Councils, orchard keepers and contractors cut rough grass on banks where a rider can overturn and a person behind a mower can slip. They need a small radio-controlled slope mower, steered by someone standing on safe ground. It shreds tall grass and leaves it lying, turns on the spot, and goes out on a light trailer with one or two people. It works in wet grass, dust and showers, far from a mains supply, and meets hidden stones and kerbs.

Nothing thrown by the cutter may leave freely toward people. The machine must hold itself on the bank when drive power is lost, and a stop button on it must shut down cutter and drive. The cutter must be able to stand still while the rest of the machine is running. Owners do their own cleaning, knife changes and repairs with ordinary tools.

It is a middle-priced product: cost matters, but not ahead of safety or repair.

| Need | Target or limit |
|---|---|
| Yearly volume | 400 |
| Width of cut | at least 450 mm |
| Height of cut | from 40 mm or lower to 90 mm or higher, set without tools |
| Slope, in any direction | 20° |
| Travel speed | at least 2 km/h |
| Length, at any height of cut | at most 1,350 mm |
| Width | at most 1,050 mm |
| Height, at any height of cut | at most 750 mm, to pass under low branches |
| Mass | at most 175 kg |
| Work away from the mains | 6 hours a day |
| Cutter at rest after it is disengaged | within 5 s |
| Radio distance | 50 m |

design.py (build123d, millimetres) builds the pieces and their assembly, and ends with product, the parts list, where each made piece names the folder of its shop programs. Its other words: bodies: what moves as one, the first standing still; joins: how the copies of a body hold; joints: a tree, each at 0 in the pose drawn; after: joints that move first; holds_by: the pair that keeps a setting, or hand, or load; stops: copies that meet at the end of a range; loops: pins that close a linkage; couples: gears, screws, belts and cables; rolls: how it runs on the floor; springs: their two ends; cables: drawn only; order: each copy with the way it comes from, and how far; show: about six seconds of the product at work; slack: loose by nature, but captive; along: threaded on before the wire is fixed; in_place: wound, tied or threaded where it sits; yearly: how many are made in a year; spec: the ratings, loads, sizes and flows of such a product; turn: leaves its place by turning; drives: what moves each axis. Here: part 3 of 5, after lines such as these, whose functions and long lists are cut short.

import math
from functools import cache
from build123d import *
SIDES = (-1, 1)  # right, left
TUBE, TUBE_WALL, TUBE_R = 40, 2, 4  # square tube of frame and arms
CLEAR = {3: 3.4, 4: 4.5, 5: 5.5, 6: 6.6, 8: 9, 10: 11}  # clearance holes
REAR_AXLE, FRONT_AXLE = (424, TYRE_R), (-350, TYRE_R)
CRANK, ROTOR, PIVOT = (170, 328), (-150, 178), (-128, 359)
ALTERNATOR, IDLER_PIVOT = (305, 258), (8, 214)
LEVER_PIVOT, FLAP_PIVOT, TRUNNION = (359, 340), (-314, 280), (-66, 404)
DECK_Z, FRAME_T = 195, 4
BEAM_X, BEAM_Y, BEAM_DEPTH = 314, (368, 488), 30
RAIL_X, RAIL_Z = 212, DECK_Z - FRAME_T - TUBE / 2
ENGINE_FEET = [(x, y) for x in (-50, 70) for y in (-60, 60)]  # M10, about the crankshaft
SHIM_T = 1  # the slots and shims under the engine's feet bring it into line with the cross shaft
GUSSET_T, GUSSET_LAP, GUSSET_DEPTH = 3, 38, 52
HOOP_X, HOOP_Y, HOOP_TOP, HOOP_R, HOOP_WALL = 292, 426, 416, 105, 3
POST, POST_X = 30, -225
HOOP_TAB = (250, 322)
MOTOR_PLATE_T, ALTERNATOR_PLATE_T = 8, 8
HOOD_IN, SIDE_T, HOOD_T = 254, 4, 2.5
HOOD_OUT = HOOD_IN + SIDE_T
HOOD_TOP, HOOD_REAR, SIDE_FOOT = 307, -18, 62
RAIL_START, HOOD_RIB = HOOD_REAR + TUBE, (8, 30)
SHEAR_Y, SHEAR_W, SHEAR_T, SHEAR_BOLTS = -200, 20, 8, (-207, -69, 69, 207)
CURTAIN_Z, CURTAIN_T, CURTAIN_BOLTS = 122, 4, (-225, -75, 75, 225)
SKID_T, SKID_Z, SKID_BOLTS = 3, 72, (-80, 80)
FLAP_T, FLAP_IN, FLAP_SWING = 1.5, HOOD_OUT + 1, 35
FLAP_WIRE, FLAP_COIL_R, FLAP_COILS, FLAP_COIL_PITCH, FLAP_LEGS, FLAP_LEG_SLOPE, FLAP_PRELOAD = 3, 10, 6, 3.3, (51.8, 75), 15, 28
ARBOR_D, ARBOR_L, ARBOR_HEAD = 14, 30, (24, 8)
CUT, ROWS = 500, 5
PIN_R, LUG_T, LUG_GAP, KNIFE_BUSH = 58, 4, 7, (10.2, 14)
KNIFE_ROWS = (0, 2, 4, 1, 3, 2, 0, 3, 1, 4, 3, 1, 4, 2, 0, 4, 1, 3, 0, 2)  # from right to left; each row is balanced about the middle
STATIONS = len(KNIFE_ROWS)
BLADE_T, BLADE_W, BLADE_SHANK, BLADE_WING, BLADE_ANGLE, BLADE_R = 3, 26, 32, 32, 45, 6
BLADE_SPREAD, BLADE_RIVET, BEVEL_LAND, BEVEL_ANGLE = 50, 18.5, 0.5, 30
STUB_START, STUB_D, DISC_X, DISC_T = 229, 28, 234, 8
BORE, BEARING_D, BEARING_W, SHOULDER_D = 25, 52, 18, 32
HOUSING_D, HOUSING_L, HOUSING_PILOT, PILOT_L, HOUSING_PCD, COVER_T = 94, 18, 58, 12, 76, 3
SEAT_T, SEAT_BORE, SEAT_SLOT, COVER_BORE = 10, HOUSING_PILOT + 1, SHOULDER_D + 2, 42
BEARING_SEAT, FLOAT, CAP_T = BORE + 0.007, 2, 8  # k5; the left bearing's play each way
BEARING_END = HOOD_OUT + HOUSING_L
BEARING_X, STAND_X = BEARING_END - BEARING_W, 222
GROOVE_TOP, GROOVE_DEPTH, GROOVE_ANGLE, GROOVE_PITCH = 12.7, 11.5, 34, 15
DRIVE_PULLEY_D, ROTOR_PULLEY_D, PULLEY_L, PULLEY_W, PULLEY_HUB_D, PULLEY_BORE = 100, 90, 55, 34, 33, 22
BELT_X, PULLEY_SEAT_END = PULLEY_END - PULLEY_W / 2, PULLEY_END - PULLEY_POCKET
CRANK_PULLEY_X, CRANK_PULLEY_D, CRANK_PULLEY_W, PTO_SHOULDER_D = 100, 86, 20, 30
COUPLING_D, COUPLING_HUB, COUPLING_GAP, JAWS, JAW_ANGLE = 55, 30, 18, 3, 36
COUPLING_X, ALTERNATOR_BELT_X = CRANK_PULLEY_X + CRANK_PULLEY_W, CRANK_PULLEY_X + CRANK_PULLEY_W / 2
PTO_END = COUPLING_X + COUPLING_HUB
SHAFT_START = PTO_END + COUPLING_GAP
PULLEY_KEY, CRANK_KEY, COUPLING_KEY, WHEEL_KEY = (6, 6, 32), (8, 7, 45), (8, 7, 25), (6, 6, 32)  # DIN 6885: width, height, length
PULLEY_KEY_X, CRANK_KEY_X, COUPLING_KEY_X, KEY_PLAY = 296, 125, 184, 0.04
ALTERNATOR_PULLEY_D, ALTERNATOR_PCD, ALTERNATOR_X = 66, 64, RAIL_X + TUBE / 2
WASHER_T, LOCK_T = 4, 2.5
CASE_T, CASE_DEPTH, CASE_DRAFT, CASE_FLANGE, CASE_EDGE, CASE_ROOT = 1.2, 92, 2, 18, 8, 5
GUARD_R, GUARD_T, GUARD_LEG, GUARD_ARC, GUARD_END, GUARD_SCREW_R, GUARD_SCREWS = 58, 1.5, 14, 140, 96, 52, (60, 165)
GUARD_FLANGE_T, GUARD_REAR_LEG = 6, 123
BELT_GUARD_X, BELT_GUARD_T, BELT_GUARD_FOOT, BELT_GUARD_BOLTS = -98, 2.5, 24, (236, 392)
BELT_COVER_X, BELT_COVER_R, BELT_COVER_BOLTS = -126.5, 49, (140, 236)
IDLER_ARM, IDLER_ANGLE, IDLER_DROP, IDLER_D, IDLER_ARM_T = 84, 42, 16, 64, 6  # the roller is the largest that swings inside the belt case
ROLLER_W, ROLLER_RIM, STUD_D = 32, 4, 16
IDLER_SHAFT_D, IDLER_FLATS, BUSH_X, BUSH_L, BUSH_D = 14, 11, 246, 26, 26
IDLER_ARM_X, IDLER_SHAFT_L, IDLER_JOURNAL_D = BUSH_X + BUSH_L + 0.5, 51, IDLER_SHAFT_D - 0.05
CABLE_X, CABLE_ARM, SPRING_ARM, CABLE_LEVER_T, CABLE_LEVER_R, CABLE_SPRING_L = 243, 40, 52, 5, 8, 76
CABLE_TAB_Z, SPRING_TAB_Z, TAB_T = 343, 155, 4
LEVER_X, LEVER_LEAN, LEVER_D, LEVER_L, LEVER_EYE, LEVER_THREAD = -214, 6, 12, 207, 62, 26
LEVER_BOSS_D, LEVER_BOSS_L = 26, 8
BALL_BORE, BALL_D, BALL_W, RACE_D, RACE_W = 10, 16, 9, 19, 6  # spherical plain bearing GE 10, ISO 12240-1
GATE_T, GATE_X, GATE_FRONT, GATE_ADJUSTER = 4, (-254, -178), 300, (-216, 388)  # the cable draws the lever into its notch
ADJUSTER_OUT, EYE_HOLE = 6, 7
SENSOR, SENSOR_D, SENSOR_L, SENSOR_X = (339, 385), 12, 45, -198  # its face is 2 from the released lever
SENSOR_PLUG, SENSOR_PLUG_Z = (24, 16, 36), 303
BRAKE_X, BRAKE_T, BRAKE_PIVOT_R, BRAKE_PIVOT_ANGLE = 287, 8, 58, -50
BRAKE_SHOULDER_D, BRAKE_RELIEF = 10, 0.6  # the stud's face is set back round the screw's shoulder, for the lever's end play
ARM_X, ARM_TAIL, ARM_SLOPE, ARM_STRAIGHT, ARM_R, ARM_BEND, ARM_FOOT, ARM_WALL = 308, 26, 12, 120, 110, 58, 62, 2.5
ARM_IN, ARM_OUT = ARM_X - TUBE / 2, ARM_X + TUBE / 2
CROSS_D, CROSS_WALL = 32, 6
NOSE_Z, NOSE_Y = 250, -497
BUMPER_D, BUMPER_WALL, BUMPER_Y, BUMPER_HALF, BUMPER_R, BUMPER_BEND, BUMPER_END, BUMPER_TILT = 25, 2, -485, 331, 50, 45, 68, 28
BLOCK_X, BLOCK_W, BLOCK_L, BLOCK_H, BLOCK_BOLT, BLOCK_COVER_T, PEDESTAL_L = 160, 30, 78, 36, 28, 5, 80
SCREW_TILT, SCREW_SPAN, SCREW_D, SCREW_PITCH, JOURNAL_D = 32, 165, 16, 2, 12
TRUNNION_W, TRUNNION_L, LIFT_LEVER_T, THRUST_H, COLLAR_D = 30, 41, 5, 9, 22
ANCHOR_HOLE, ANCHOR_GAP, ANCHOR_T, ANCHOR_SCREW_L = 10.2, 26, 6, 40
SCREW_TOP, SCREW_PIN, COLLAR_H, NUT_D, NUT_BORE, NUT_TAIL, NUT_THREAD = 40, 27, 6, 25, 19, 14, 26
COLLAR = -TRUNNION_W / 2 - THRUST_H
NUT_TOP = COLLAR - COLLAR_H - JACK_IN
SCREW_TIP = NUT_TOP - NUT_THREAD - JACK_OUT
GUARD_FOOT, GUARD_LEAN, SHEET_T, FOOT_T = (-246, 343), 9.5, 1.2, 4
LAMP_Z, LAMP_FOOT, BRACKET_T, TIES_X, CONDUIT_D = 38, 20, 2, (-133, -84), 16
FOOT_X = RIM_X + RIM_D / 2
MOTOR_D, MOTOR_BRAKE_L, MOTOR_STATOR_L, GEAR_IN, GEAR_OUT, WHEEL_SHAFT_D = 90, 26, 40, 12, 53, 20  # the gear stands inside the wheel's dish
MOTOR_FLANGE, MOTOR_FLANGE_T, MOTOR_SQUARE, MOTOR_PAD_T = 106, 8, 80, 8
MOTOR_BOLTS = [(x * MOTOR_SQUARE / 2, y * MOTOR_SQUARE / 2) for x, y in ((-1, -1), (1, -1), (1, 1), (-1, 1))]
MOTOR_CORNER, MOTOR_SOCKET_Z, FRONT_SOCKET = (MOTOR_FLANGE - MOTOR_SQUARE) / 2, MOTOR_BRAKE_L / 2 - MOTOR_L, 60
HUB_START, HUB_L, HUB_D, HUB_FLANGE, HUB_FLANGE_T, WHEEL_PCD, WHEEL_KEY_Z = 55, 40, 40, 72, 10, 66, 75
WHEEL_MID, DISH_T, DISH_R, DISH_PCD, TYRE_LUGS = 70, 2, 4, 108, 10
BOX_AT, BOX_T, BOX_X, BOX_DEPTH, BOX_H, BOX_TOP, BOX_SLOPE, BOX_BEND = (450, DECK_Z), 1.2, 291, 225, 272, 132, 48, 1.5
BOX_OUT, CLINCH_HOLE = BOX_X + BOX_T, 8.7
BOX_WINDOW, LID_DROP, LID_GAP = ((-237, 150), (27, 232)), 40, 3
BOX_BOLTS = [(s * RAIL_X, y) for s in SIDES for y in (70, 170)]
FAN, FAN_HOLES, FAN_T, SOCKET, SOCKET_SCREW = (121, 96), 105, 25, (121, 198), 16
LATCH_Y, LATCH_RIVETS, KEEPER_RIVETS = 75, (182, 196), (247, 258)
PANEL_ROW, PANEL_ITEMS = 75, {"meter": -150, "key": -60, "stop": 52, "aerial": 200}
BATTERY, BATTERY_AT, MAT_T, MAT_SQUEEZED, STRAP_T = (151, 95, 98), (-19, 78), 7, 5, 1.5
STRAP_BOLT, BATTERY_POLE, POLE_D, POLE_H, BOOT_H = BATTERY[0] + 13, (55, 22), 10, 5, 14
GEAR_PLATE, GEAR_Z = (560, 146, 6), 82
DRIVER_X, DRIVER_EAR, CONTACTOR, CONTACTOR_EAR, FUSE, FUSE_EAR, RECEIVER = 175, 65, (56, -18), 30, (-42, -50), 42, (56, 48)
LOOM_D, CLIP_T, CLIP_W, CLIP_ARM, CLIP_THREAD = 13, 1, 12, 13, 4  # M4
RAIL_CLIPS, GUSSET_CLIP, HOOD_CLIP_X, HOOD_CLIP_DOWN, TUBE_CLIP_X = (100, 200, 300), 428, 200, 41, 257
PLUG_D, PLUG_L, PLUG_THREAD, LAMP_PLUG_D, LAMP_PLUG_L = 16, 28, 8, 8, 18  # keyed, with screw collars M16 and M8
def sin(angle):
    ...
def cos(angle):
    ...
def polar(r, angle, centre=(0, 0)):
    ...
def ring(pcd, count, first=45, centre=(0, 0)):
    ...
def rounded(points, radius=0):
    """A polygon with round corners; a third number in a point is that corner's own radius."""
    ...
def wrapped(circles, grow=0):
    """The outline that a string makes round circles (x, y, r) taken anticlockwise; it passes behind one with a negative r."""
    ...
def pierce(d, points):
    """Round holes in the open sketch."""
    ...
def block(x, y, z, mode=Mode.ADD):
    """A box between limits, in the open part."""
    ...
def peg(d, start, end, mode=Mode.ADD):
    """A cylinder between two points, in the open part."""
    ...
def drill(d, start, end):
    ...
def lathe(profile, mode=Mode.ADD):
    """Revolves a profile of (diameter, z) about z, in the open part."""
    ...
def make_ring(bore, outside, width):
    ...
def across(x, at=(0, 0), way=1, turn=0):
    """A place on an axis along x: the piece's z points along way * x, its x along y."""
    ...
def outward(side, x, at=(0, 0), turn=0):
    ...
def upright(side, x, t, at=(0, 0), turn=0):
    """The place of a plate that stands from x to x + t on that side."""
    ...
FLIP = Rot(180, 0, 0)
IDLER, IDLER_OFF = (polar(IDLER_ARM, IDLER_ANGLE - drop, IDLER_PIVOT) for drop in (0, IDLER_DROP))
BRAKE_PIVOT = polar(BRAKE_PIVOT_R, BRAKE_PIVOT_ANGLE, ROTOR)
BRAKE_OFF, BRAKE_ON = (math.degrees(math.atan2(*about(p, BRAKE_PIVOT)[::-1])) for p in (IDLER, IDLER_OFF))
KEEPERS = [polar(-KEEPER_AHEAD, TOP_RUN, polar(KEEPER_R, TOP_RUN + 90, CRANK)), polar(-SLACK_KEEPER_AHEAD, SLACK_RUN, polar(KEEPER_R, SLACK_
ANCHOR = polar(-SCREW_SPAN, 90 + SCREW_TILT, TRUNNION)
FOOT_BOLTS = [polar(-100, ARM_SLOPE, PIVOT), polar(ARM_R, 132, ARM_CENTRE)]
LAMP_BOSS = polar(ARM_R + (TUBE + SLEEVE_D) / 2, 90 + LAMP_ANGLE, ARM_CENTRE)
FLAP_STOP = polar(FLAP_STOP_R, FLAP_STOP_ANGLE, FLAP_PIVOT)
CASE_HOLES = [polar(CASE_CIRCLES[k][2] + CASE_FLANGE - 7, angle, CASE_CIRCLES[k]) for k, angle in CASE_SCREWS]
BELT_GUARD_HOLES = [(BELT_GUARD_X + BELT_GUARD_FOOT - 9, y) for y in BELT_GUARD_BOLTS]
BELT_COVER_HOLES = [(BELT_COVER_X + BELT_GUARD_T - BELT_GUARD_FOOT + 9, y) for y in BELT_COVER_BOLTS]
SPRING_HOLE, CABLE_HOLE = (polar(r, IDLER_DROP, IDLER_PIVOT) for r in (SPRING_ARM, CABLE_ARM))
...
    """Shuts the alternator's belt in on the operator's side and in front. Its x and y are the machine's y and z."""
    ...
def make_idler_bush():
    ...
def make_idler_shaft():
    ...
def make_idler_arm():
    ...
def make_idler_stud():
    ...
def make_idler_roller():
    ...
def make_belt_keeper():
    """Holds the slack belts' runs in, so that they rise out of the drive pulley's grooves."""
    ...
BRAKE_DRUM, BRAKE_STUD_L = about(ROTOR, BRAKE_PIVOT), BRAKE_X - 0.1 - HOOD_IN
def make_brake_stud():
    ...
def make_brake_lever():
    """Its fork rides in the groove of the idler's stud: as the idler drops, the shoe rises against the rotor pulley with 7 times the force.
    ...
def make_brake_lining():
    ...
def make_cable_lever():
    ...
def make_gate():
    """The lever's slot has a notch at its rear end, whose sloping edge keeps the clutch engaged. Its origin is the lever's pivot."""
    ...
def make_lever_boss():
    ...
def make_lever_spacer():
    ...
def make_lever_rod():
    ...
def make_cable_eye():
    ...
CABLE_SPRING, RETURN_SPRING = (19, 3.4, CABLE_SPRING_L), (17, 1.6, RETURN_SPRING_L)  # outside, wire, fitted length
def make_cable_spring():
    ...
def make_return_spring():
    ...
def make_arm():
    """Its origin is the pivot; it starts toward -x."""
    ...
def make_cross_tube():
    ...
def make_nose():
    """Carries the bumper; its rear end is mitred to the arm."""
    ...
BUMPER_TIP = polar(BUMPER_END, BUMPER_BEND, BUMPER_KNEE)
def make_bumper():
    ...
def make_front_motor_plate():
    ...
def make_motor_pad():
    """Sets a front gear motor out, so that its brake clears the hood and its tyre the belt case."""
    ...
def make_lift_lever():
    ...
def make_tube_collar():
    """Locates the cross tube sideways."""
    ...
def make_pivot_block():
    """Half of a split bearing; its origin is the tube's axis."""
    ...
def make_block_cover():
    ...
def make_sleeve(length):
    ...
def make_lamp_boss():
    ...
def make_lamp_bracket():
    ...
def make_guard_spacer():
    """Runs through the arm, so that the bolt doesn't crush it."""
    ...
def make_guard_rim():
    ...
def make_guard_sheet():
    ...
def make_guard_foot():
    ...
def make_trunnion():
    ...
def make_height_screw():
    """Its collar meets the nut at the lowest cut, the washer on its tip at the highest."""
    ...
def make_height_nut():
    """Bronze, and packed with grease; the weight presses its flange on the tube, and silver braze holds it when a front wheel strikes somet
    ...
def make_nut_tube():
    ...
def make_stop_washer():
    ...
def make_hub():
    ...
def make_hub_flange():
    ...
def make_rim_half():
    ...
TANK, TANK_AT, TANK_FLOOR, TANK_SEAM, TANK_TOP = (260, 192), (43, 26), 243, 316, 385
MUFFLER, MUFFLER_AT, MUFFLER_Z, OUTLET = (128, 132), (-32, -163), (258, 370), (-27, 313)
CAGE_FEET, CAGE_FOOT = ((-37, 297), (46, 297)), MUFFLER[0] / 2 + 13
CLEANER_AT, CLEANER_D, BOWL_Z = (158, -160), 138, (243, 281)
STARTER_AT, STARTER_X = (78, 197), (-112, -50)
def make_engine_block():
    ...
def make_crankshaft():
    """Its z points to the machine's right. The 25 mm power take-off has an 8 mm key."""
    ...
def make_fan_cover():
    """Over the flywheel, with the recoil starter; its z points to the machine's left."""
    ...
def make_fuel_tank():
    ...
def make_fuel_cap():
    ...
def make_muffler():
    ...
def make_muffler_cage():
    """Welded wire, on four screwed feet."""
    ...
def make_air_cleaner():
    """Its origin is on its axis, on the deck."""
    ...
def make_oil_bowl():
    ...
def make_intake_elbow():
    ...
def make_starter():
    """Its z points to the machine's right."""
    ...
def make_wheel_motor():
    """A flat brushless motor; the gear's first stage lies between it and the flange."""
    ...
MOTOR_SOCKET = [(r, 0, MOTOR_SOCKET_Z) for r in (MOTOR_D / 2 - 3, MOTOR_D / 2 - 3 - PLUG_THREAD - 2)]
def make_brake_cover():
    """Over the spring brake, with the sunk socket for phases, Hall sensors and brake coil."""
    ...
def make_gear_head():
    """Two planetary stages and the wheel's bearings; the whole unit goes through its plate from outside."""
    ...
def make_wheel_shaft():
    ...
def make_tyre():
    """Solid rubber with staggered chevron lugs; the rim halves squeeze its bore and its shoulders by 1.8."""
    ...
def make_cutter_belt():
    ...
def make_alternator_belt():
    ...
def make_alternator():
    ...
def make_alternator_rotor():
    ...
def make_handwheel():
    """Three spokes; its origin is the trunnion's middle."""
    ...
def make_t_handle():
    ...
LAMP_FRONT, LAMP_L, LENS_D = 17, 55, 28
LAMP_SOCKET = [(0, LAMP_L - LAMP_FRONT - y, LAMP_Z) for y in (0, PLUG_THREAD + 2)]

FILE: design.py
def make_lamp():
    """Its origin is the boss on the arm; it shines along -y."""
    with BuildPart() as lamp:
        with BuildSketch(Plane.XZ.offset(LAMP_FRONT)):
            with Locations((0, LAMP_Z)):
                RectangleRounded(44, 2 * (LAMP_Z - LAMP_FOOT), 6)
        extrude(amount=-LAMP_L)
        peg(LENS_D + 6, (0, -LAMP_FRONT, LAMP_Z), (0, -LAMP_FRONT - 6, LAMP_Z))
        drill(LENS_D, (0, -LAMP_FRONT, LAMP_Z), (0, -LAMP_FRONT - 6, LAMP_Z))
        for s in SIDES:
            for z in (LAMP_Z - 8, LAMP_Z, LAMP_Z + 8):
                block((s * 19, s * 24), (12, 44), (z - 2, z + 2), Mode.SUBTRACT)  # cooling ribs
            peg(9, (s * 20, 0, LAMP_Z), (s * 25, 0, LAMP_Z))
        block((-7, 7), (-8, 30), (LAMP_Z + 15, LAMP_Z + 22), Mode.SUBTRACT)
        drill(6, (0, 0, LAMP_FOOT), (0, 0, LAMP_FOOT + 10))  # M6
        drill(LAMP_PLUG_D, *LAMP_SOCKET)
    return lamp.part


def make_lamp_lens():
    with BuildPart() as lens:
        lathe([(0, 0), (LENS_D, 0), (LENS_D, 4), (18, 8, 12), (0, 9)])
    return lens.part


def make_round_plug(d, wall, head):
    with BuildPart() as plug:
        grip = d - 2 * wall + 0.6
        lathe([(0, -10), (grip - 2, -10), (grip, -8), (grip, 0), (d, 0), (d, head, 1.5), (0, head)])
    return plug.part


def make_square_plug(wall, r):
    with BuildPart() as plug:
        with BuildSketch():
            RectangleRounded(TUBE, TUBE, r)
        extrude(amount=4, taper=15)
        with BuildSketch():
            RectangleRounded(TUBE - 2 * wall + 0.6, TUBE - 2 * wall + 0.6, r - wall + 0.3)
        extrude(amount=-8)
    return plug.part


def make_latch():
    """A draw latch, shut: x runs along the box's end, y up from the box's floor, z outward."""
    with BuildPart() as latch:
        block((-14, 14), (174, 222), (0, BOX_T))
        block((-10, 10), (204, 222), (BOX_T, 13))
        for s in SIDES:
            block((s * 8, s * 10), (172, 204), (BOX_T, 10))
            peg(3, (s * 11, 212, 8), (s * 11, 243.5, 8))
        block((-12.5, 12.5), (242, 245), (6.5, 9.5))
        block((-10, 10), (166, 176), (8, 10))
        for y in LATCH_RIVETS:
            drill(3.2, (0, y, 0), (0, y, BOX_T))
    return latch.part


def make_latch_keeper():
    with BuildPart() as keeper:
        z = LID_GAP + BOX_T
        block((-8, 8), (237, 264), (z, z + BOX_T))
        block((-8, 8), (237, 242), (z, 10))
        for y in KEEPER_RIVETS:
            drill(3.2, (0, y, z), (0, y, z + BOX_T))
    return keeper.part


def make_charge_socket():
    with BuildPart() as socket:
        with BuildSketch():
            RectangleRounded(28, 44, 8)
        extrude(amount=3)
        lathe([(0, -20), (20, -20), (20, 1), (25, 1), (24, 14, 3), (0, 14)])
        for s in SIDES:
            drill(CLEAR[3], (0, s * SOCKET_SCREW, 0), (0, s * SOCKET_SCREW, 3))
    return socket.part


def make_fan():
    with BuildPart() as fan:
        with BuildSketch():
            RectangleRounded(120, 120, 6)
            pierce(114, [(0, 0)])
            pierce(4.3, ring(FAN_HOLES * math.sqrt(2), 4))
            Circle(21)
        extrude(amount=FAN_T)
        for angle in range(0, 360, 90):
            with Locations(Rot(0, 0, angle)):
                block((18, 58), (-2, 2), (FAN_T - 3, FAN_T))
        for angle in range(0, 360, 45):
            with Locations(Rot(0, 0, angle) * Pos(0, 0, 11) * Rot(35, 0, 0)):
                block((15, 54), (-12, 12), (-0.6, 0.6))
    return fan.part


def make_battery():
    """Sealed, lying on its side with the terminals to the rear; the strap presses it into the foam mat."""
    with BuildPart() as battery:
        w, d, h = BATTERY
        block((-w / 2, w / 2), (-d / 2, d / 2), (0, h))
        fillet(battery.edges(), 3)
        for z in (BATTERY_POLE[1], h - BATTERY_POLE[1]):
            peg(POLE_D, (BATTERY_POLE[0], d / 2, z), (BATTERY_POLE[0], d / 2 + POLE_H, z))
    return battery.part


def make_terminal_boot():
    """Covers a pole with its lugs and screw; the leads leave through its mouth."""
    with BuildPart() as boot:
        lathe([(POLE_D - 0.4, 0), (22, 0), (22, BOOT_H - 3, 2), (16, BOOT_H), (13, BOOT_H), (19, BOOT_H - 4), (19, 3), (POLE_D - 0.4, 3)])
    return boot.part


def make_unit(size, ear, studs):
    """An electrical unit on a foot with two ears; studs: its terminals on top."""
    with BuildPart() as unit:
        w, d, h = size
        block((-ear - 5, ear + 5), (-min(d, 40) / 2, min(d, 40) / 2), (0, 3))
        block((-w / 2, w / 2), (-d / 2, d / 2), (0, h))
        for x, y in studs:
            peg(8, (x, y, h), (x, y, h + 6))
        for s in SIDES:
            drill(CLEAR[4], (s * ear, 0, 0), (s * ear, 0, 3))
    return unit.part


DRIVER, CONTACTOR_SIZE, FUSE_SIZE, FUSE_BLOCK_SIZE = (118, 84, 30), (44, 44, 40), (66, 24, 22), (60, 24, 22)
DRIVER_STUDS, DRIVER_SOCKETS = ([(s * x, -28) for s in SIDES] for x in (14, 42))
DRIVER_THREADS = [[(*p, DRIVER[2] - z) for z in (0, PLUG_THREAD + 2)] for p in DRIVER_SOCKETS]
CONTACTOR_STUDS, FUSE_STUDS = [(-12, 0), (12, 0)], [(-22, 0), (22, 0)]
MINUS_BAR_SIZE, MINUS_BAR_STUDS = (92, 22, 12), [(x, 0) for x in (-36, -18, 0, 18, 36)]
FUSE_BLOCK_STUDS = [(x, 0) for x in (-21, -7, 7, 21)]


def make_motor_driver():
    with BuildPart() as driver:
        add(make_unit(DRIVER, DRIVER_EAR, DRIVER_STUDS))
        for k in range(6):
            block((-50, 50), (-12 + 8 * k, -8 + 8 * k), (DRIVER[2] - 10, DRIVER[2]), Mode.SUBTRACT)  # cooling ribs
        for ends in DRIVER_THREADS:
            drill(PLUG_D, *ends)
    return driver.part


def make_plug(d, length):
    """A keyed round plug, locked by its screw collar."""
    with BuildPart() as plug:
        lathe([(0, -PLUG_THREAD), (d - 1, -PLUG_THREAD), (d, 0.5 - PLUG_THREAD), (d, 0), (d + 2, 0), (d + 2, length / 2), (d - 1, length / 2), (0.7 * d, length), (0, length)])
    return plug.part


def make_clutch_sensor():
    """Inductive, M12 x 1; its origin is its face."""
    with BuildPart() as sensor:
        lathe([(0, 0), (SENSOR_D - 1, 0), (SENSOR_D, 0.5), (SENSOR_D, SENSOR_L - 8), (10, SENSOR_L - 8), (8, SENSOR_L), (0, SENSOR_L)])
    return sensor.part


def make_sensor_plug():
    """A sealed plug and socket in the sensor's lead, tied to the post."""
    with BuildPart() as plug:
        with BuildSketch():
            RectangleRounded(*SENSOR_PLUG[:2], 4)
        extrude(amount=SENSOR_PLUG[2] / 2, both=True)
        block((-4, 4), (-SENSOR_PLUG[1] / 2 - 3, 0), (4, 15))  # latch
    return plug.part


def make_loom_clip():
    """A P-clip; its origin is its screw's hole."""
    with BuildPart() as clip:
        with BuildSketch(Plane.XZ):
            eye = (-CLIP_ARM, LOOM_D / 2 + CLIP_T)
            with Locations(eye):
                Circle(LOOM_D / 2 + CLIP_T)
            add(rounded([(-CLIP_ARM, 0), (6, 0), (6, 2 * CLIP_T), (-CLIP_ARM, 2 * CLIP_T)]))
            pierce(LOOM_D, [eye])
        extrude(amount=CLIP_W / 2, both=True)
        drill(CLEAR[4], (0, 0, 0), (0, 0, 2 * CLIP_T))
    return clip.part


def make_receiver():
    with BuildPart() as receiver:
        block((-23, 23), (-13, 13), (0, 15))
        fillet(receiver.edges().filter_by(Axis.Z), 3)
    return receiver.part


def make_panel_unit(head):
    """A 22 mm panel unit with an M22 x 1 neck; head: its profile in front of the panel."""
    with BuildPart() as unit:
        lathe([(0, -38), (20, -38), (20, -14), (22, -14), (22, head[0][1]), *head, (0, head[-1][1])])
    return unit.part


def make_stop_guard():
    with BuildPart() as guard:
        lathe([(22.3, 0), (52, 0), (60, 32), (56, 32), (49, 2), (22.3, 2)])
    return guard.part


def make_grommet():
    with BuildPart() as grommet:
        lathe([(24, -2), (33, -2), (34.5, 0), (32, 0), (32, BOX_T), (38, BOX_T), (38, BOX_T + 2), (24, BOX_T + 2)])
    return grommet.part


def make_tie(circles):
    with BuildPart() as tie:
        with BuildSketch():
            add(wrapped(circles, 1.3))
            add(wrapped(circles), mode=Mode.SUBTRACT)
        extrude(amount=2.4, both=True)
    return tie.part


def tube_corners(size, r):
    return [(x * (size / 2 - r), y * (size / 2 - r), r) for x, y in ((-1, -1), (1, -1), (1, 1), (-1, 1))]


def make_cable_tie():
    """Round the hoop and the orange conduit."""
    return make_tie(tube_corners(TUBE, TUBE_R + 1) + [(-(TUBE + CONDUIT_D) / 2 - 1, 4, CONDUIT_D / 2 + 1)])


def make_post_tie():
    """Round the post and the sensor's plug."""
    return make_tie([(s * (SENSOR_PLUG[0] / 2 - 4), 4 - POST / 2 - SENSOR_PLUG[1], 4) for s in SIDES] + [*tube_corners(POST, TUBE_R)[1:], tube_corners(POST, TUBE_R)[0]])


def make_adjuster():
    """A hollow M6 screw in which the cable's sheath ends."""
    with BuildPart() as adjuster:
        lathe([(2.6, -12), (6, -12), (6, 10), (8, 10), (8, 22), (2.6, 22)])
        with BuildSketch(Plane.XY.offset(10)):
            RegularPolygon(5, 6, major_radius=False)
            pierce(2.6, [(0, 0)])
        extrude(amount=4)
    return adjuster.part


# ---- Standard parts

HEXAGON = {4: (7, 2.8, 3.2, 5), 6: (10, 4, 5.2, 7), 8: (13, 5.3, 6.8, 9.2), 10: (16, 6.4, 8.4, 11.4), 12: (17, 0, 4, 0), 22: (27, 0, 5, 0)}  # across flats, head, nut, lock nut


def hexagon(d, height):
    flats = HEXAGON[d][0]
    corners = flats / cos(30)
    extrude(rounded(ring(corners, 6, 0)), height, dir=(0, 0, 1))
    edge = (corners - flats) * 0.4
    lathe([(0, 0), (flats, 0), (corners + 0.1, edge), (corners + 0.1, height - edge), (flats, height), (0, height)], Mode.INTERSECT)


def shank(d, length, top=0):
    lathe([(0, -length), (d - 0.8, -length), (d, 0.4 - length), (d, top), (0, top)])


def hex_socket(flats, top, depth):
    extrude(Pos(0, 0, top) * rounded(ring(flats / cos(30), 6, 0)), depth, dir=(0, 0, -1), mode=Mode.SUBTRACT)


@cache
def make_hex_bolt(d, length):
    with BuildPart() as bolt:
        hexagon(d, HEXAGON[d][1])
        shank(d, length)
    return bolt.part


@cache
def make_cap_screw(d, length):
    with BuildPart() as screw:
        head = {4: 7, 5: 8.5, 6: 10, 8: 13, 10: 16}[d]
        lathe([(0, 0), (head, 0), (head, 0.9 * d), (0.9 * head, d), (0, d)])
        shank(d, length)
        hex_socket(d - 1 - (d > 6), d, 0.55 * d)
    return screw.part


@cache
def make_pan_screw(d, length, head, height):
    with BuildPart() as screw:
        lathe([(0, 0), (head, 0), (head, 0.3 * height), (0.55 * head, height), (0, height)])
        shank(d, length)
        hex_socket(0.6 * d, height, 0.55 * height)
    return screw.part


@cache
def make_shoulder_screw(d, thread, shoulder, length, head, height):
    with BuildPart() as screw:
        lathe([(0, -length), (shoulder - 0.03, -length), (shoulder - 0.03, 0), (head, 0), (head, height - 0.6), (head - 1.2, height), (0, height)])
        shank(d, length + thread, -length)
        hex_socket(d - 3, height, 0.6 * height)
    return screw.part


@cache
def make_nut(d, height=None):
    """With a nylon insert, unless its height is given."""
    with BuildPart() as nut:
        flats, _, plain, lock = HEXAGON[d]
        hexagon(d, height or plain)
        if not height:
            lathe([(0, plain), (0.94 * flats, plain), (0.8 * flats, lock), (0, lock)])
        drill(d, (0, 0, 0), (0, 0, 20))
    return nut.part


def make_clinch_nut():
    with BuildPart() as nut:
        lathe([(6, -0.9), (CLINCH_HOLE, -0.9), (CLINCH_HOLE, 0), (11, 0), (11, 4), (6, 4)])
    return nut.part


def make_rivet(d, grip):
    with BuildPart() as rivet:
        lathe([(0, 0.6 * d), (d, 0.5 * d), (1.75 * d, 0), (d, 0), (d, -grip), (1.75 * d, -grip), (d, -grip - 0.5 * d), (0, -grip - 0.6 * d)])
    return rivet.part


def make_set_screw():
    with BuildPart() as screw:
        shank(8, 8)
        hex_socket(4, 0, 3)
    return screw.part


@cache
def make_key(width, height, length):
    with BuildPart() as key:
        extrude(Plane.YZ * slot(length, width), height, dir=(1, 0, 0))
    return key.part


def make_spring_pin(d, length):
    with BuildPart() as pin:
        lathe([(0.6 * d, 0), (d - 0.6, 0), (d + 0.04, 0.7), (d + 0.04, length - 0.7), (d - 0.6, length), (0.6 * d, length)])
        block((0, d), (-0.15, 0.15), (0, length), Mode.SUBTRACT)
    return pin.part


def make_lever_ball():
    with BuildPart() as ball:
        Sphere(BALL_D / 2)
        Box(BALL_D + 1, BALL_D + 1, BALL_W, mode=Mode.INTERSECT)
        drill(BALL_BORE + 0.04, (0, 0, -BALL_W), (0, 0, BALL_W))
    return ball.part


def make_lever_race():
    with BuildPart() as race:
        Cylinder(RACE_D / 2, RACE_W)
        Sphere(BALL_D / 2 + 0.04, mode=Mode.SUBTRACT)
    return race.part


def make_cable_end():
    """Swaged on the clutch cable; the spring hooks into its eye."""
    with BuildPart() as end:
        with BuildSketch(Plane.YZ):
            with Locations((0, 5)):
                Circle(5)
            pierce(4.2, [(0, 5)])
        extrude(amount=1.5, both=True)
        peg(4, (0, 0, 8), (0, 0, 16))
    return end.part


# ---- Places

DECK = Pos(0, CRANK[0], DECK_Z)
ENGINE = DECK * Pos(0, 0, SHIM_T)
BOX = Pos(0, *BOX_AT)
FORWARD, REARWARD = Rot(90, 0, 0), Rot(-90, 0, 0)  # turn a piece's z to -y or +y
GEAR = BOX * Pos(0, BOX_DEPTH - BOX_T - GEAR_PLATE[2], GEAR_Z) * FORWARD
PANEL = BOX * Pos(0, BOX_TOP, BOX_H + BOX_T) * Rot(-BOX_SLOPE, 0, 0)
GUARD = Pos(0, *GUARD_FOOT) * Rot(90 + GUARD_LEAN, 0, 0)
BUMPER = Pos(0, BUMPER_Y, NOSE_Z + (TUBE + BUMPER_D) / 2) * Rot(BUMPER_TILT, 0, 0)
JACK = Pos(-RAIL_X, *TRUNNION) * Rot(SCREW_TILT, 0, 0)
LEVER = Pos(LEVER_X, *LEVER_PIVOT) * Rot(-LEVER_LEAN, 0, 0)
CASE = across(-HOOD_OUT, ROTOR, -1, 180 - CASE_TOP_ANGLE)

AXLES = [outward(s, x + MOTOR_PLATE_T, at) for x, at in ((BEAM_X, REAR_AXLE), (ARM_OUT + MOTOR_PAD_T, FRONT_AXLE)) for s in SIDES]
BRAKE_COVERS = [a * Rot(0, 0, turn) for a, turn in zip(AXLES, (0, 0, -FRONT_SOCKET, FRONT_SOCKET))]  # clocked toward their cables
MOTOR_PLUGS = [c * Pos(*MOTOR_SOCKET[0]) * Rot(0, 90, 0) for c in BRAKE_COVERS]
DRIVER_PLUGS = [GEAR * Pos(s * DRIVER_X, 0) * Pos(*DRIVER_SOCKETS[::s][k], DRIVER[2]) for k in (1, 0) for s in SIDES]
BEARINGS = [outward(-1, 0, ROTOR), outward(1, 0, ROTOR), outward(-1, 0, CRANK)]
SHAFTS = [BEARINGS[0], BEARINGS[2]]
SHAFT_ENDS = [a * Pos(0, 0, HUB_START + HUB_L) for a in AXLES] + [b * Pos(0, 0, PULLEY_SEAT_END) for b in SHAFTS]
KNIFE_ANGLES = [360 / ROWS * row for row in KNIFE_ROWS]
KNIVES = [across((CUT - BLADE_SPREAD) * (k / (STATIONS - 1) - 0.5), ROTOR, 1, angle) * Pos(PIN_R, 0, 0) for k, angle in enumerate(KNIFE_ANGLES)]
KNIFE_BOLTS = KNIVES[:-1] + [KNIVES[-1] * FLIP]  # both end bolts draw out inboard
APRON = Pos(0, *FLAP_PIVOT) * SKIRT
SKIDS = [Plane((s * HOOD_OUT, ROTOR[0], SKID_Z), x_dir=(0, s, 0), z_dir=(s, 0, 0)).location for s in SIDES]
FLAP_SPRINGS = [across(s * (HOOD_IN - ARBOR_L / 2) - FLAP_COILS * FLAP_COIL_PITCH / 2, FLAP_PIVOT, 1, 90 + FLAP_LEG_SLOPE) for s in SIDES]
LAMPS = [Pos(s * ARM_X, *LAMP_BOSS) for s in SIDES]
LAMP_PLUGS = [p * Pos(*LAMP_SOCKET[0]) * REARWARD for p in LAMPS]
BOX_ENDS = [BOX * Plane((s * BOX_OUT, LATCH_Y, 0), x_dir=(0, s, 0), z_dir=(s, 0, 0)).location for s in SIDES]
ADJUSTER_SEATS = [Pos(GATE_ADJUSTER[0], GATE_FRONT, GATE_ADJUSTER[1]) * FORWARD, Pos(-CABLE_X, CABLE_HOLE[0], CABLE_TAB_Z + TAB_T)]
ADJUSTERS = [ADJUSTER_SEATS[0] * Pos(0, 0, ADJUSTER_OUT), ADJUSTER_SEATS[1]]
# The left batteries are turned over, so that all eight poles lie at the pack's middle, 112 from the strap
BATTERIES = [BOX * Pos(BATTERY_AT[0] + s * BATTERY[0] / 2, BATTERY_AT[1], BOX_T + MAT_SQUEEZED + k * BATTERY[2]) * turn for k in (0, 1) for s, turn in zip(SIDES, (Pos(), Pos(0, 0, BATTERY[2]) * Rot(0, 180, 0)))]
POLES = [[b * Pos(BATTERY_POLE[0], BATTERY[1] / 2, z) * REARWARD for z in (BATTERY_POLE[1], BATTERY[2] - BATTERY_POLE[1])] for b in BATTERIES]  # minus, plus
TABS = [Pos(s * HOOP_TAB[0], HOOP_Y + TUBE / 2, HOOP_TAB[1]) * FORWARD for s in SIDES]
HOUSINGS = [b * Pos(0, 0, HOOD_OUT) for b in BEARINGS] + [across(-STAND_X, CRANK)]
BEARING_PLACES = [h * Pos(0, 0, HOUSING_L - BEARING_W + shift) for h, shift in zip(HOUSINGS, (0, FLOAT, 0, 0))]
COUPLING_HUBS = [SHAFTS[1] * Pos(0, 0, COUPLING_X), SHAFTS[1] * Pos(0, 0, SHAFT_START + COUPLING_HUB) * FLIP]
BRAKE = upright(-1, BRAKE_X, BRAKE_T, BRAKE_PIVOT, BRAKE_OFF - BRAKE_ON)
POST_AT = (POST_X, HOOP_Y - (TUBE + POST) / 2)
SENSOR_JOINT = Pos(POST_X, POST_AT[1] - (POST + SENSOR_PLUG[1]) / 2, SENSOR_PLUG_Z)
CLIPS = [place.location for s in SIDES for place in (
    *(Plane((s * (RAIL_X - TUBE / 2 - t), y, RAIL_Z), x_dir=(0, 0, 1), z_dir=(-s, 0, 0)) for y, t in ((GUSSET_CLIP, GUSSET_T), *((y, 0) for y in RAIL_CLIPS[::-1]))),
    Plane((s * HOOD_CLIP_X, *HOOD_CLIP), x_dir=(0, 1, -1), z_dir=(0, 1, 1)))]
TUBE_CLIPS = [Plane((s * TUBE_CLIP_X, PIVOT[0], PIVOT[1] - CROSS_D / 2), x_dir=(-s, 0, 0), z_dir=(0, 0, -1)).location for s in SIDES]
CABLE_SPRING_FOOT = Pos(-CABLE_X, CABLE_HOLE[0], CABLE_HOLE[1] + 13)
CABLE_END = CABLE_SPRING_FOOT * Pos(0, 0, CABLE_SPRING_L + CABLE_SPRING[1] / 2)
ANCHOR_NUT_X = -RAIL_X - ANCHOR_GAP / 2 - ANCHOR_T
PANEL_PLACES = {name: PANEL * Pos(x, PANEL_ROW, 0) for name, x in PANEL_ITEMS.items()}


def up(z):
    return Pos(0, 0, z)


def at_each(places, piece):
    return [place * piece for place in places]


if __name__ == "__main__":
    assembly = Compound(children=[
        Pos(0, *ROTOR) * make_hood(),  # Hood-1
        upright(-1, HOOD_IN, SIDE_T, ROTOR) * make_right_side_plate(),  # Right side plate-1
        upright(1, HOOD_IN, SIDE_T, ROTOR) * make_left_side_plate(),  # Left side plate-1
        across(0, (HOOD_REAR + TUBE / 2, RAIL_Z)) * make_cross_member(),  # Cross member-1
        *at_each([Pos(s * RAIL_X, RAIL_START, RAIL_Z) * REARWARD * Rot(0, 0, turn) for s, turn in zip(SIDES, (0, 180))], make_rail()),  # Rail
        Pos(0, BEAM_Y[0], DECK_Z) * make_axle_beam(),  # Axle beam-1
        *at_each([Pos(s * RAIL_X, BEAM_Y[1], DECK_Z - TUBE / 2) * REARWARD for s in SIDES], make_box_bearer()),  # Box bearer
        *at_each([BOX * Pos(*p, -TUBE) for p in BOX_BOLTS], make_sleeve(TUBE)),  # Bearer sleeve
        *at_each([upright(s, x, GUSSET_T) for s in SIDES for x in (RAIL_X - TUBE / 2 - GUSSET_T, RAIL_X + TUBE / 2)], make_gusset()),  # Gusset
        DECK * make_engine_deck(),  # Engine deck-1
        upright(-1, STAND_X - SEAT_T, SEAT_T, CRANK) * make_bearing_stand(),  # Bearing stand-1
        *at_each([upright(s, BEAM_X, MOTOR_PLATE_T, REAR_AXLE) for s in SIDES], make_rear_motor_plate()),  # Rear motor plate
        Pos(0, HOOP_Y, DECK_Z) * make_hoop(),  # Hoop-1
        *at_each([Pos(-HOOP_TAB[0], BOX_AT[0], HOOP_TAB[1]) * FORWARD, Pos(HOOP_TAB[0], HOOP_Y + TUBE / 2, HOOP_TAB[1]) * Rot(0, 0, 180) * FORWARD], make_hoop_tab()),  # Hoop tab
        Pos(*POST_AT, DECK_Z) * make_post(),  # Post-1
        Pos(LEVER_X, *LEVER_PIVOT) * make_gate(),  # Gate-1
        upright(-1, ALTERNATOR_X, ALTERNATOR_PLATE_T, ALTERNATOR) * make_alternator_plate(),  # Alternator plate-1
        *at_each([Pos(-RAIL_X, 0, 0) * upright(s, ANCHOR_GAP / 2, ANCHOR_T, ANCHOR) for s in SIDES], make_anchor_lug()),  # Anchor lug
        *at_each([Pos(-CABLE_X, CABLE_HOLE[0], CABLE_TAB_Z), Pos(-CABLE_X, SPRING_HOLE[0], SPRING_TAB_Z) * Rot(0, 0, 180)], make_cable_tab()),  # Cable tab
        *at_each([Pos(s * BLOCK_X, PIVOT[0], HOOD_TOP) for s in SIDES], make_pedestal()),  # Pedestal
        *at_each([Pos(0, PIVOT[0] + s * (PEDESTAL_L + HOOD_RIB[0]) / 2, HOOD_TOP) for s in SIDES], make_hood_rib()),  # Hood rib
        *at_each([upright(s, HOOD_OUT, SEAT_T, at) for s, at in ((-1, ROTOR), (1, ROTOR), (-1, CRANK))], make_bearing_seat()),  # Bearing seat
        outward(-1, BUSH_X, IDLER_PIVOT) * make_idler_bush(),  # Idler bush-1
        outward(-1, BUSH_X + 0.5, IDLER_PIVOT) * make_ring(IDLER_SHAFT_D, IDLER_SHAFT_D + 2.05, 25),  # Idler liner-1
        outward(-1, HOOD_IN, BRAKE_PIVOT) * make_brake_stud(),  # Brake stud-1
        *at_each([outward(-1, HOOD_IN, p) for p in KEEPERS], make_belt_keeper()),  # Belt keeper
        *at_each(CLIPS, make_loom_clip()),  # Loom clip
        *at_each([c * up(2 * CLIP_T) for c in CLIPS], make_pan_screw(4, 8, 8, 3.1)),  # Clip screw

        Pos(0, SHEAR_Y, HOOD_TOP - HOOD_T) * make_shear_bar(),  # Shear bar-1
        *at_each([Pos(x, SHEAR_Y, HOOD_TOP) for x in SHEAR_BOLTS], make_hex_bolt(6, 10)),  # Shear bar bolt
        *at_each(SKIDS, make_skid()),  # Skid
        *at_each([p * up(-SIDE_T) for p in SKIDS], make_slot_filler()),  # Slot filler
        *at_each([outward(s, HOOD_OUT + SKID_T, (ROTOR[0] + y, SKID_Z)) for s in SIDES for y in SKID_BOLTS], make_hex_bolt(6, 16)),  # Skid bolt
        *at_each([across(s * HOOD_IN, (ROTOR[0] + y, SKID_Z), -s) for s in SIDES for y in SKID_BOLTS], make_nut(6)),  # Skid nut
        Pos(0, HOOD_REAR + CURTAIN_T, CURTAIN_Z) * FORWARD * make_curtain(),  # Curtain-1
        APRON * up(-FLAP_T - CURTAIN_T) * make_skirt(),  # Skirt-1
        *at_each([Pos(0, HOOD_REAR + CURTAIN_T, CURTAIN_Z) * REARWARD, APRON * up(-FLAP_T - CURTAIN_T - STRAP_T)], make_curtain_strip()),  # Curtain strip
        *at_each([Pos(x, HOOD_REAR + CURTAIN_T + STRAP_T, CURTAIN_Z) * REARWARD for x in CURTAIN_BOLTS] + [APRON * Pos(x, 0) for x in CURTAIN_BOLTS], make_hex_bolt(6, 16)),  # Curtain bolt
        *at_each([Pos(x, HOOD_REAR - HOOD_T, CURTAIN_Z) * FORWARD for x in CURTAIN_BOLTS] + [APRON * Pos(x, 0, -FLAP_T - CURTAIN_T - STRAP_T) * FLIP for x in CURTAIN_BOLTS], make_nut(6)),  # Curtain nut
        Pos(0, *FLAP_PIVOT) * make_flap(),  # Flap-1
        *at_each([upright(s, FLAP_IN, FLAP_T, FLAP_PIVOT) for s in SIDES], make_flap_cheek()),  # Flap cheek
        *at_each([outward(s, HOOD_OUT + 3, at) for s in SIDES for at in (FLAP_PIVOT, FLAP_STOP)], make_shoulder_screw(6, 9, 8, 3, 13, 3.1)),  # Flap screw
        *at_each([across(s * HOOD_IN, FLAP_STOP, -s) for s in SIDES], make_nut(6, 3)),  # Flap nut
        *at_each([across(s * HOOD_IN, FLAP_PIVOT, -s) for s in SIDES], make_spring_arbor()),  # Spring arbor
        *at_each(FLAP_SPRINGS, make_flap_spring()),  # Flap spring

        across(0, ROTOR) * make_rotor_tube(),  # Rotor tube-1
        *at_each([b * up(DISC_X) for b in BEARINGS[:2]], make_rotor_disc()),  # Rotor disc
        BEARINGS[0] * up(STUB_START) * make_drive_stub(),  # Drive stub-1
        BEARINGS[1] * up(STUB_START) * make_idle_stub(),  # Idle stub-1
        *at_each([k * up(z) for k in KNIVES for z in (-LUG_GAP / 2 - LUG_T, LUG_GAP / 2)], make_lug()),  # Lug
        *at_each([k * turn * SHANK.location.inverse() for k in KNIVES for turn in (Pos(), FLIP)], make_blade()),  # Blade
        *at_each([k * Pos(BLADE_RIVET, 0, BLADE_T) for k in KNIVES], make_rivet(5, 2 * BLADE_T)),  # Knife rivet
        *at_each([k * up(-LUG_GAP / 2) for k in KNIVES], make_knife_bush()),  # Knife bush
        *at_each([k * up(LUG_GAP / 2 + LUG_T) for k in KNIFE_BOLTS], make_hex_bolt(10, 30)),  # Knife bolt
        *at_each([k * FLIP * up(LUG_GAP / 2 + LUG_T) for k in KNIFE_BOLTS], make_nut(10)),  # Knife nut
        *at_each(HOUSINGS, make_bearing_housing()),  # Bearing housing
        *at_each(BEARING_PLACES, make_ring(BORE, 33.6, BEARING_W)),  # Inner ring
        *at_each(BEARING_PLACES, make_ring(34.2, BEARING_D, BEARING_W)),  # Outer ring
        *at_each([b * up(BEARING_END) for b in SHAFTS], make_bearing_cover()),  # Bearing cover
        BEARINGS[1] * up(BEARING_END) * make_bearing_cap(),  # Bearing cap-1
        *at_each([b * Pos(*p, BEARING_END + COVER_T) for b in SHAFTS for p in ring(HOUSING_PCD, 4)], make_hex_bolt(8, 20)),  # Housing screw
        *at_each([BEARINGS[1] * Pos(*p, BEARING_END + CAP_T) for p in ring(HOUSING_PCD, 4)], make_hex_bolt(8, 25)),  # Cap bolt
        *at_each([HOUSINGS[3] * Pos(*p, HOUSING_L) for p in ring(HOUSING_PCD, 4)], make_hex_bolt(8, 16)),  # Stand bolt

        ENGINE * make_engine_block(),  # Engine block-1
        SHAFTS[1] * make_crankshaft(),  # Crankshaft-1
        across(0, CRANK) * make_fan_cover(),  # Fan cover-1
        ENGINE * make_fuel_tank(),  # Fuel tank-1
        ENGINE * Pos(*TANK_AT, TANK_TOP + 2) * make_fuel_cap(),  # Fuel cap-1
        ENGINE * make_muffler(),  # Muffler-1
        ENGINE * make_muffler_cage(),  # Muffler cage-1
        *at_each([ENGINE * Pos(*MUFFLER_AT) * outward(s, CAGE_FOOT, at) for s in SIDES for at in CAGE_FEET], make_hex_bolt(6, 8)),  # Cage screw
        ENGINE * Pos(*CLEANER_AT) * make_air_cleaner(),  # Air cleaner-1
        ENGINE * Pos(*CLEANER_AT) * make_oil_bowl(),  # Oil bowl-1
        ENGINE * Pos(*CLEANER_AT) * make_intake_elbow(),  # Intake elbow-1
        ENGINE * outward(-1, 0, STARTER_AT) * make_starter(),  # Starter-1
        *at_each([DECK * Pos(*p) for p in ENGINE_FEET], make_ring(10.5, 30, SHIM_T)),  # Engine shim
        *at_each([DECK * Pos(*p, -FRAME_T) * FLIP for p in ENGINE_FEET], make_ring(10.5, 20, 2)),  # Engine washer
        *at_each([DECK * Pos(*p, -FRAME_T - 2) * FLIP for p in ENGINE_FEET], make_hex_bolt(10, 25)),  # Engine bolt
        SHAFTS[1] * up(CRANK_PULLEY_X) * make_crank_pulley(),  # Crank pulley-1
        SHAFTS[1] * Pos(key_floor(BORE, CRANK_KEY), 0, CRANK_KEY_X) * make_key(*CRANK_KEY),  # Crank key-1
        *at_each(COUPLING_HUBS, make_coupling()),  # Coupling
        SHAFTS[1] * up(PTO_END + COUPLING_GAP / 2) * make_coupling_spider(),  # Coupling spider-1
        SHAFTS[1] * Pos(key_floor(BORE, COUPLING_KEY), 0, COUPLING_KEY_X) * make_key(*COUPLING_KEY),  # Coupling key-1
        *at_each([h * Pos(key_floor(BORE, COUPLING_KEY) + COUPLING_KEY[1] + 8, 0, COUPLING_HUB / 2) * Rot(0, 90, 0) for h in COUPLING_HUBS], make_set_screw()),  # Set screw
        SHAFTS[1] * up(SHAFT_START) * make_cross_shaft(),  # Cross shaft-1
        SHAFTS[0] * up(BEARING_END) * make_rotor_pulley(),  # Rotor pulley-1
        SHAFTS[1] * up(BEARING_END) * make_drive_pulley(),  # Drive pulley-1
        *at_each([b * Pos(key_floor(PULLEY_BORE, PULLEY_KEY), 0, PULLEY_KEY_X) for b in SHAFTS], make_key(*PULLEY_KEY)),  # Pulley key
        *at_each(SHAFT_ENDS, make_end_washer()),  # End washer
        *at_each([e * up(WASHER_T) for e in SHAFT_ENDS], make_ring(8.7, 13.5, LOCK_T)),  # Lock washer
        *at_each([e * up(WASHER_T + LOCK_T) for e in SHAFT_ENDS], make_hex_bolt(8, 20)),  # End bolt
        *at_each([across(s * GROOVE_PITCH / 2 - BELT_X, ROTOR) for s in SIDES], make_cutter_belt()),  # Cutter belt
        across(-ALTERNATOR_X, ALTERNATOR) * make_alternator(),  # Alternator-1
        across(-ALTERNATOR_X, ALTERNATOR) * make_alternator_rotor(),  # Alternator rotor-1
        *at_each([outward(-1, ALTERNATOR_X + ALTERNATOR_PLATE_T, p) for p in ring(ALTERNATOR_PCD, 3, 90, ALTERNATOR)], make_ring(8.4, 16, 1.6)),  # Alternator washer
        *at_each([outward(-1, ALTERNATOR_X + ALTERNATOR_PLATE_T + 1.6, p) for p in ring(ALTERNATOR_PCD, 3, 90, ALTERNATOR)], make_hex_bolt(8, 20)),  # Alternator bolt
        across(-ALTERNATOR_BELT_X, CRANK) * make_alternator_belt(),  # Alternator belt-1
        across(BELT_GUARD_X) * make_belt_guard(),  # Belt guard-1
        across(BELT_COVER_X) * make_belt_cover(),  # Belt cover-1
        *at_each([Pos(*p, DECK_Z + BELT_GUARD_T) for p in BELT_GUARD_HOLES + BELT_COVER_HOLES], make_clinch_nut()),  # Belt guard nut
        *at_each([Pos(*p, DECK_Z - FRAME_T) * FLIP for p in BELT_GUARD_HOLES + BELT_COVER_HOLES], make_hex_bolt(6, 12)),  # Belt guard bolt
        across(-HOOD_IN, CRANK) * make_guard_flange(),  # Guard flange-1
        across(GUARD_FLANGE_T - HOOD_IN, CRANK) * make_shaft_guard(),  # Shaft guard-1
        *at_each([outward(-1, HOOD_OUT, polar(GUARD_SCREW_R, angle, CRANK)) for angle in GUARD_SCREWS], make_cap_screw(5, 10)),  # Guard screw
        CASE * make_belt_case(),  # Belt case-1
        *at_each([outward(-1, HOOD_OUT + CASE_T, p) for p in CASE_HOLES], make_cap_screw(4, 6)),  # Case screw

        across(-IDLER_ARM_X - IDLER_ARM_T, IDLER_PIVOT, 1, IDLER_DROP) * make_idler_shaft(),  # Idler shaft-1
        upright(-1, CABLE_X - CABLE_LEVER_T / 2, CABLE_LEVER_T, IDLER_PIVOT, IDLER_DROP) * make_cable_lever(),  # Cable lever-1
        upright(-1, IDLER_ARM_X, IDLER_ARM_T, IDLER_PIVOT, IDLER_ANGLE) * make_idler_arm(),  # Idler arm-1
        across(CABLE_LEVER_T / 2 - CABLE_X, IDLER_PIVOT) * make_nut(10),  # Idler nut-1
        outward(-1, IDLER_ARM_X, IDLER) * make_idler_stud(),  # Idler stud-1
        outward(-1, BELT_X - ROLLER_W / 2, IDLER) * make_idler_roller(),  # Idler roller-1
        *at_each([outward(-1, x, IDLER) for x in (BELT_X - 8, BELT_X)], make_ring(12, 17.1, 8)),  # Idler inner ring
        *at_each([outward(-1, x, IDLER) for x in (BELT_X - 8, BELT_X)], make_ring(17.7, 28, 8)),  # Idler outer ring
        outward(-1, BELT_X + 8, IDLER) * make_ring(8.4, 16, 1.6),  # Idler washer-1
        outward(-1, BELT_X + 9.6, IDLER) * make_cap_screw(8, 16),  # Idler screw-1
        BRAKE * make_brake_lever(),  # Brake lever-1
        BRAKE * Pos(*BRAKE_DRUM) * make_brake_lining(),  # Brake lining-1
        outward(-1, BRAKE_X + BRAKE_T + 0.1, BRAKE_PIVOT) * make_shoulder_screw(8, 11, BRAKE_SHOULDER_D, BRAKE_T + 0.2, 16, 3.8),  # Brake screw-1
        Pos(-CABLE_X, SPRING_HOLE[0], SPRING_TAB_Z + TAB_T) * make_return_spring(),  # Return spring-1
        CABLE_SPRING_FOOT * make_cable_spring(),  # Cable spring-1
        CABLE_END * make_cable_end(),  # Cable end-1
        LEVER * across(-LEVER_BOSS_L / 2) * make_lever_boss(),  # Lever boss-1
        LEVER * across(0) * make_lever_race(),  # Lever race-1
        LEVER * across(0) * make_lever_ball(),  # Lever ball-1
        LEVER * make_lever_rod(),  # Lever rod-1
        LEVER * across(0, (-LEVER_D / 2, LEVER_EYE)) * make_cable_eye(),  # Cable eye-1
        LEVER * up(LEVER_L - 18) * make_t_handle(),  # T-handle-1
        LEVER * up(LEVER_L - 23) * make_nut(10, 5),  # Handle nut-1
        across(LEVER_X + BALL_W / 2, LEVER_PIVOT) * make_lever_spacer(),  # Lever spacer-1
        across(LEVER_X - BALL_W / 2, LEVER_PIVOT, -1) * make_cap_screw(10, 55),  # Lever screw-1
        across(GATE_X[1], LEVER_PIVOT) * make_nut(10),  # Lever nut-1
        *at_each(ADJUSTERS, make_adjuster()),  # Cable adjuster
        *at_each(ADJUSTER_SEATS, make_nut(6, 3)),  # Adjuster nut
        across(SENSOR_X, SENSOR) * make_clutch_sensor(),  # Clutch sensor-1
        *at_each([across(GATE_X[1], SENSOR), across(GATE_X[1] - GATE_T, SENSOR, -1)], make_nut(12, 4)),  # Sensor nut
        SENSOR_JOINT * make_sensor_plug(),  # Sensor plug-1
        Pos(*POST_AT, SENSOR_PLUG_Z - 8) * make_post_tie(),  # Post tie-1

        across(0, PIVOT) * make_cross_tube(),  # Cross tube-1
        *at_each([across(s * ARM_X, PIVOT, 1, ARM_SLOPE) for s in SIDES], make_arm()),  # Arm
        *at_each([Plane((s * ARM_X, NOSE_Y, NOSE_Z), x_dir=(0, 0, 1), z_dir=(0, 1, 0)).location for s in SIDES], make_nose()),  # Nose
        BUMPER * make_bumper(),  # Bumper-1
        *at_each([upright(s, ARM_OUT, MOTOR_PLATE_T, FRONT_AXLE) for s in SIDES], make_front_motor_plate()),  # Front motor plate
        *at_each([upright(s, ARM_OUT + MOTOR_PLATE_T, MOTOR_PAD_T, FRONT_AXLE) for s in SIDES], make_motor_pad()),  # Motor pad
        *at_each([Pos(-RAIL_X, 0, 0) * upright(s, TRUNNION_L / 2 + 0.5, LIFT_LEVER_T, PIVOT) for s in SIDES], make_lift_lever()),  # Lift lever
        *at_each([across(s * (BLOCK_X - BLOCK_W / 2 - 0.5), PIVOT, -s) for s in SIDES], make_tube_collar()),  # Tube collar
        *at_each([outward(s, ARM_IN, LAMP_BOSS) for s in SIDES], make_lamp_boss()),  # Lamp boss
        *at_each([across(s * BLOCK_X, PIVOT, 1, turn) for turn in (180, 0) for s in SIDES], make_pivot_block()),  # Pivot block
        *at_each([Pos(s * BLOCK_X, PIVOT[0], PIVOT[1] + BLOCK_H) for s in SIDES], make_block_cover()),  # Block cover
        *at_each([Pos(s * BLOCK_X, PIVOT[0] + y, PIVOT[1] + BLOCK_H + BLOCK_COVER_T) for s in SIDES for y in (-BLOCK_BOLT, BLOCK_BOLT)], make_cap_screw(8, 90)),  # Block screw
        *at_each([outward(s, ARM_OUT, PIVOT) for s in SIDES], make_round_plug(CROSS_D, CROSS_WALL, 4)),  # Cross tube plug
        *at_each([across(s * ARM_X, PIVOT, 1, ARM_SLOPE) * across(ARM_TAIL) for s in SIDES], make_square_plug(ARM_WALL, TUBE_R + 1)),  # Arm plug
        *at_each([Pos(s * ARM_X, NOSE_Y, NOSE_Z) * FORWARD for s in SIDES], make_square_plug(TUBE_WALL, TUBE_R)),  # Nose plug
        *at_each([BUMPER * Plane((s * BUMPER_TIP[0], BUMPER_TIP[1], 0), z_dir=(s * cos(BUMPER_BEND), sin(BUMPER_BEND), 0)).location for s in SIDES], make_round_plug(BUMPER_D, BUMPER_WALL, 3)),  # Bumper plug
        GUARD * make_guard_rim(),  # Guard rim-1
        GUARD * make_guard_sheet(),  # Guard sheet-1
        *at_each([upright(s, FOOT_X, FOOT_T, GUARD_FOOT) for s in SIDES], make_guard_foot()),  # Guard foot

        *at_each([outward(s, FOOT_X + FOOT_T, p) for s in SIDES for p in FOOT_BOLTS], make_guard_spacer()),  # Guard spacer
        *at_each([outward(s, ARM_OUT, p) for s in SIDES for p in FOOT_BOLTS], make_hex_bolt(8, 65)),  # Foot bolt
        *at_each([across(s * FOOT_X, p, -s) for s in SIDES for p in FOOT_BOLTS], make_nut(8)),  # Foot nut
        *at_each(LAMPS, make_lamp()),  # Lamp
        *at_each([p * Pos(0, -LAMP_FRONT, LAMP_Z) * FORWARD for p in LAMPS], make_lamp_lens()),  # Lamp lens
        *at_each(LAMPS, make_lamp_bracket()),  # Lamp bracket
        *at_each([p * up(LAMP_FOOT - BRACKET_T) * FLIP for p in LAMPS], make_pan_screw(6, 10, 10.5, 3.3)),  # Lamp screw
        *at_each([across(s * (ARM_IN - BRACKET_T), LAMP_BOSS, -s) for s in SIDES], make_hex_bolt(8, 55)),  # Lamp bolt
        *at_each([outward(s, ARM_OUT + BRACKET_T, LAMP_BOSS) for s in SIDES], make_nut(8)),  # Lamp nut
        *at_each(LAMP_PLUGS, make_plug(LAMP_PLUG_D, LAMP_PLUG_L)),  # Lamp plug
        *at_each(TUBE_CLIPS, make_loom_clip()),  # Loom clip
        *at_each([c * up(2 * CLIP_T) for c in TUBE_CLIPS], make_pan_screw(4, 8, 8, 3.1)),  # Clip screw

        JACK * make_trunnion(),  # Trunnion-1
        *at_each([JACK * outward(s, TRUNNION_L / 2 + 6) for s in SIDES], make_shoulder_screw(8, 11, 10, 6, 16, 3.8)),  # Trunnion screw
        JACK * up(COLLAR + THRUST_H / 2) * make_ring(13, 26, THRUST_H / 2),  # Thrust housing ring-1
        JACK * up(COLLAR) * make_ring(JOURNAL_D, 26, THRUST_H / 2),  # Thrust shaft ring-1
        JACK * make_height_screw(),  # Height screw-1
        JACK * make_handwheel(),  # Handwheel-1
        JACK * Pos(0, -12, SCREW_PIN) * REARWARD * make_spring_pin(4, 24),  # Handwheel pin-1
        JACK * up(NUT_TOP) * make_height_nut(),  # Height nut-1
        JACK * up(NUT_TOP) * make_nut_tube(),  # Nut tube-1
        JACK * up(SCREW_TIP) * FLIP * make_stop_washer(),  # Stop washer-1
        JACK * up(SCREW_TIP - WASHER_T) * FLIP * make_cap_screw(6, 12),  # Stop screw-1
        across(ANCHOR_NUT_X + ANCHOR_SCREW_L, ANCHOR, -1) * make_ring(10.5, 20, 2),  # Anchor washer-1
        across(ANCHOR_NUT_X + ANCHOR_SCREW_L, ANCHOR) * make_shoulder_screw(8, 13, 10, ANCHOR_SCREW_L, 16, 7),  # Anchor screw-1
        across(ANCHOR_NUT_X, ANCHOR, -1) * make_nut(8),  # Anchor nut-1

        *at_each(AXLES, make_wheel_motor()),  # Wheel motor
        *at_each(BRAKE_COVERS, make_brake_cover()),  # Brake cover
        *at_each(AXLES, make_gear_head()),  # Gear head
        *at_each(AXLES, make_wheel_shaft()),  # Wheel shaft
        *at_each([a * Pos(*p, MOTOR_FLANGE_T) for a in AXLES for p in MOTOR_BOLTS], make_cap_screw(8, 16)),  # Motor screw
        *at_each(MOTOR_PLUGS + DRIVER_PLUGS, make_plug(PLUG_D, PLUG_L)),  # Motor plug
        *at_each([a * Pos(key_floor(WHEEL_SHAFT_D, WHEEL_KEY), 0, WHEEL_KEY_Z) for a in AXLES], make_key(*WHEEL_KEY)),  # Wheel key
        *at_each([a * up(HUB_START) for a in AXLES], make_hub()),  # Hub
        *at_each([a * up(WHEEL_MID - DISH_T - HUB_FLANGE_T) for a in AXLES], make_hub_flange()),  # Hub flange
        *at_each([a * up(WHEEL_MID) * turn for a in AXLES for turn in (FLIP, Pos())], make_rim_half()),  # Rim half
        *at_each([Pos((a * up(WHEEL_MID)).position) * across(0) for a in AXLES], make_tyre()),  # Tyre
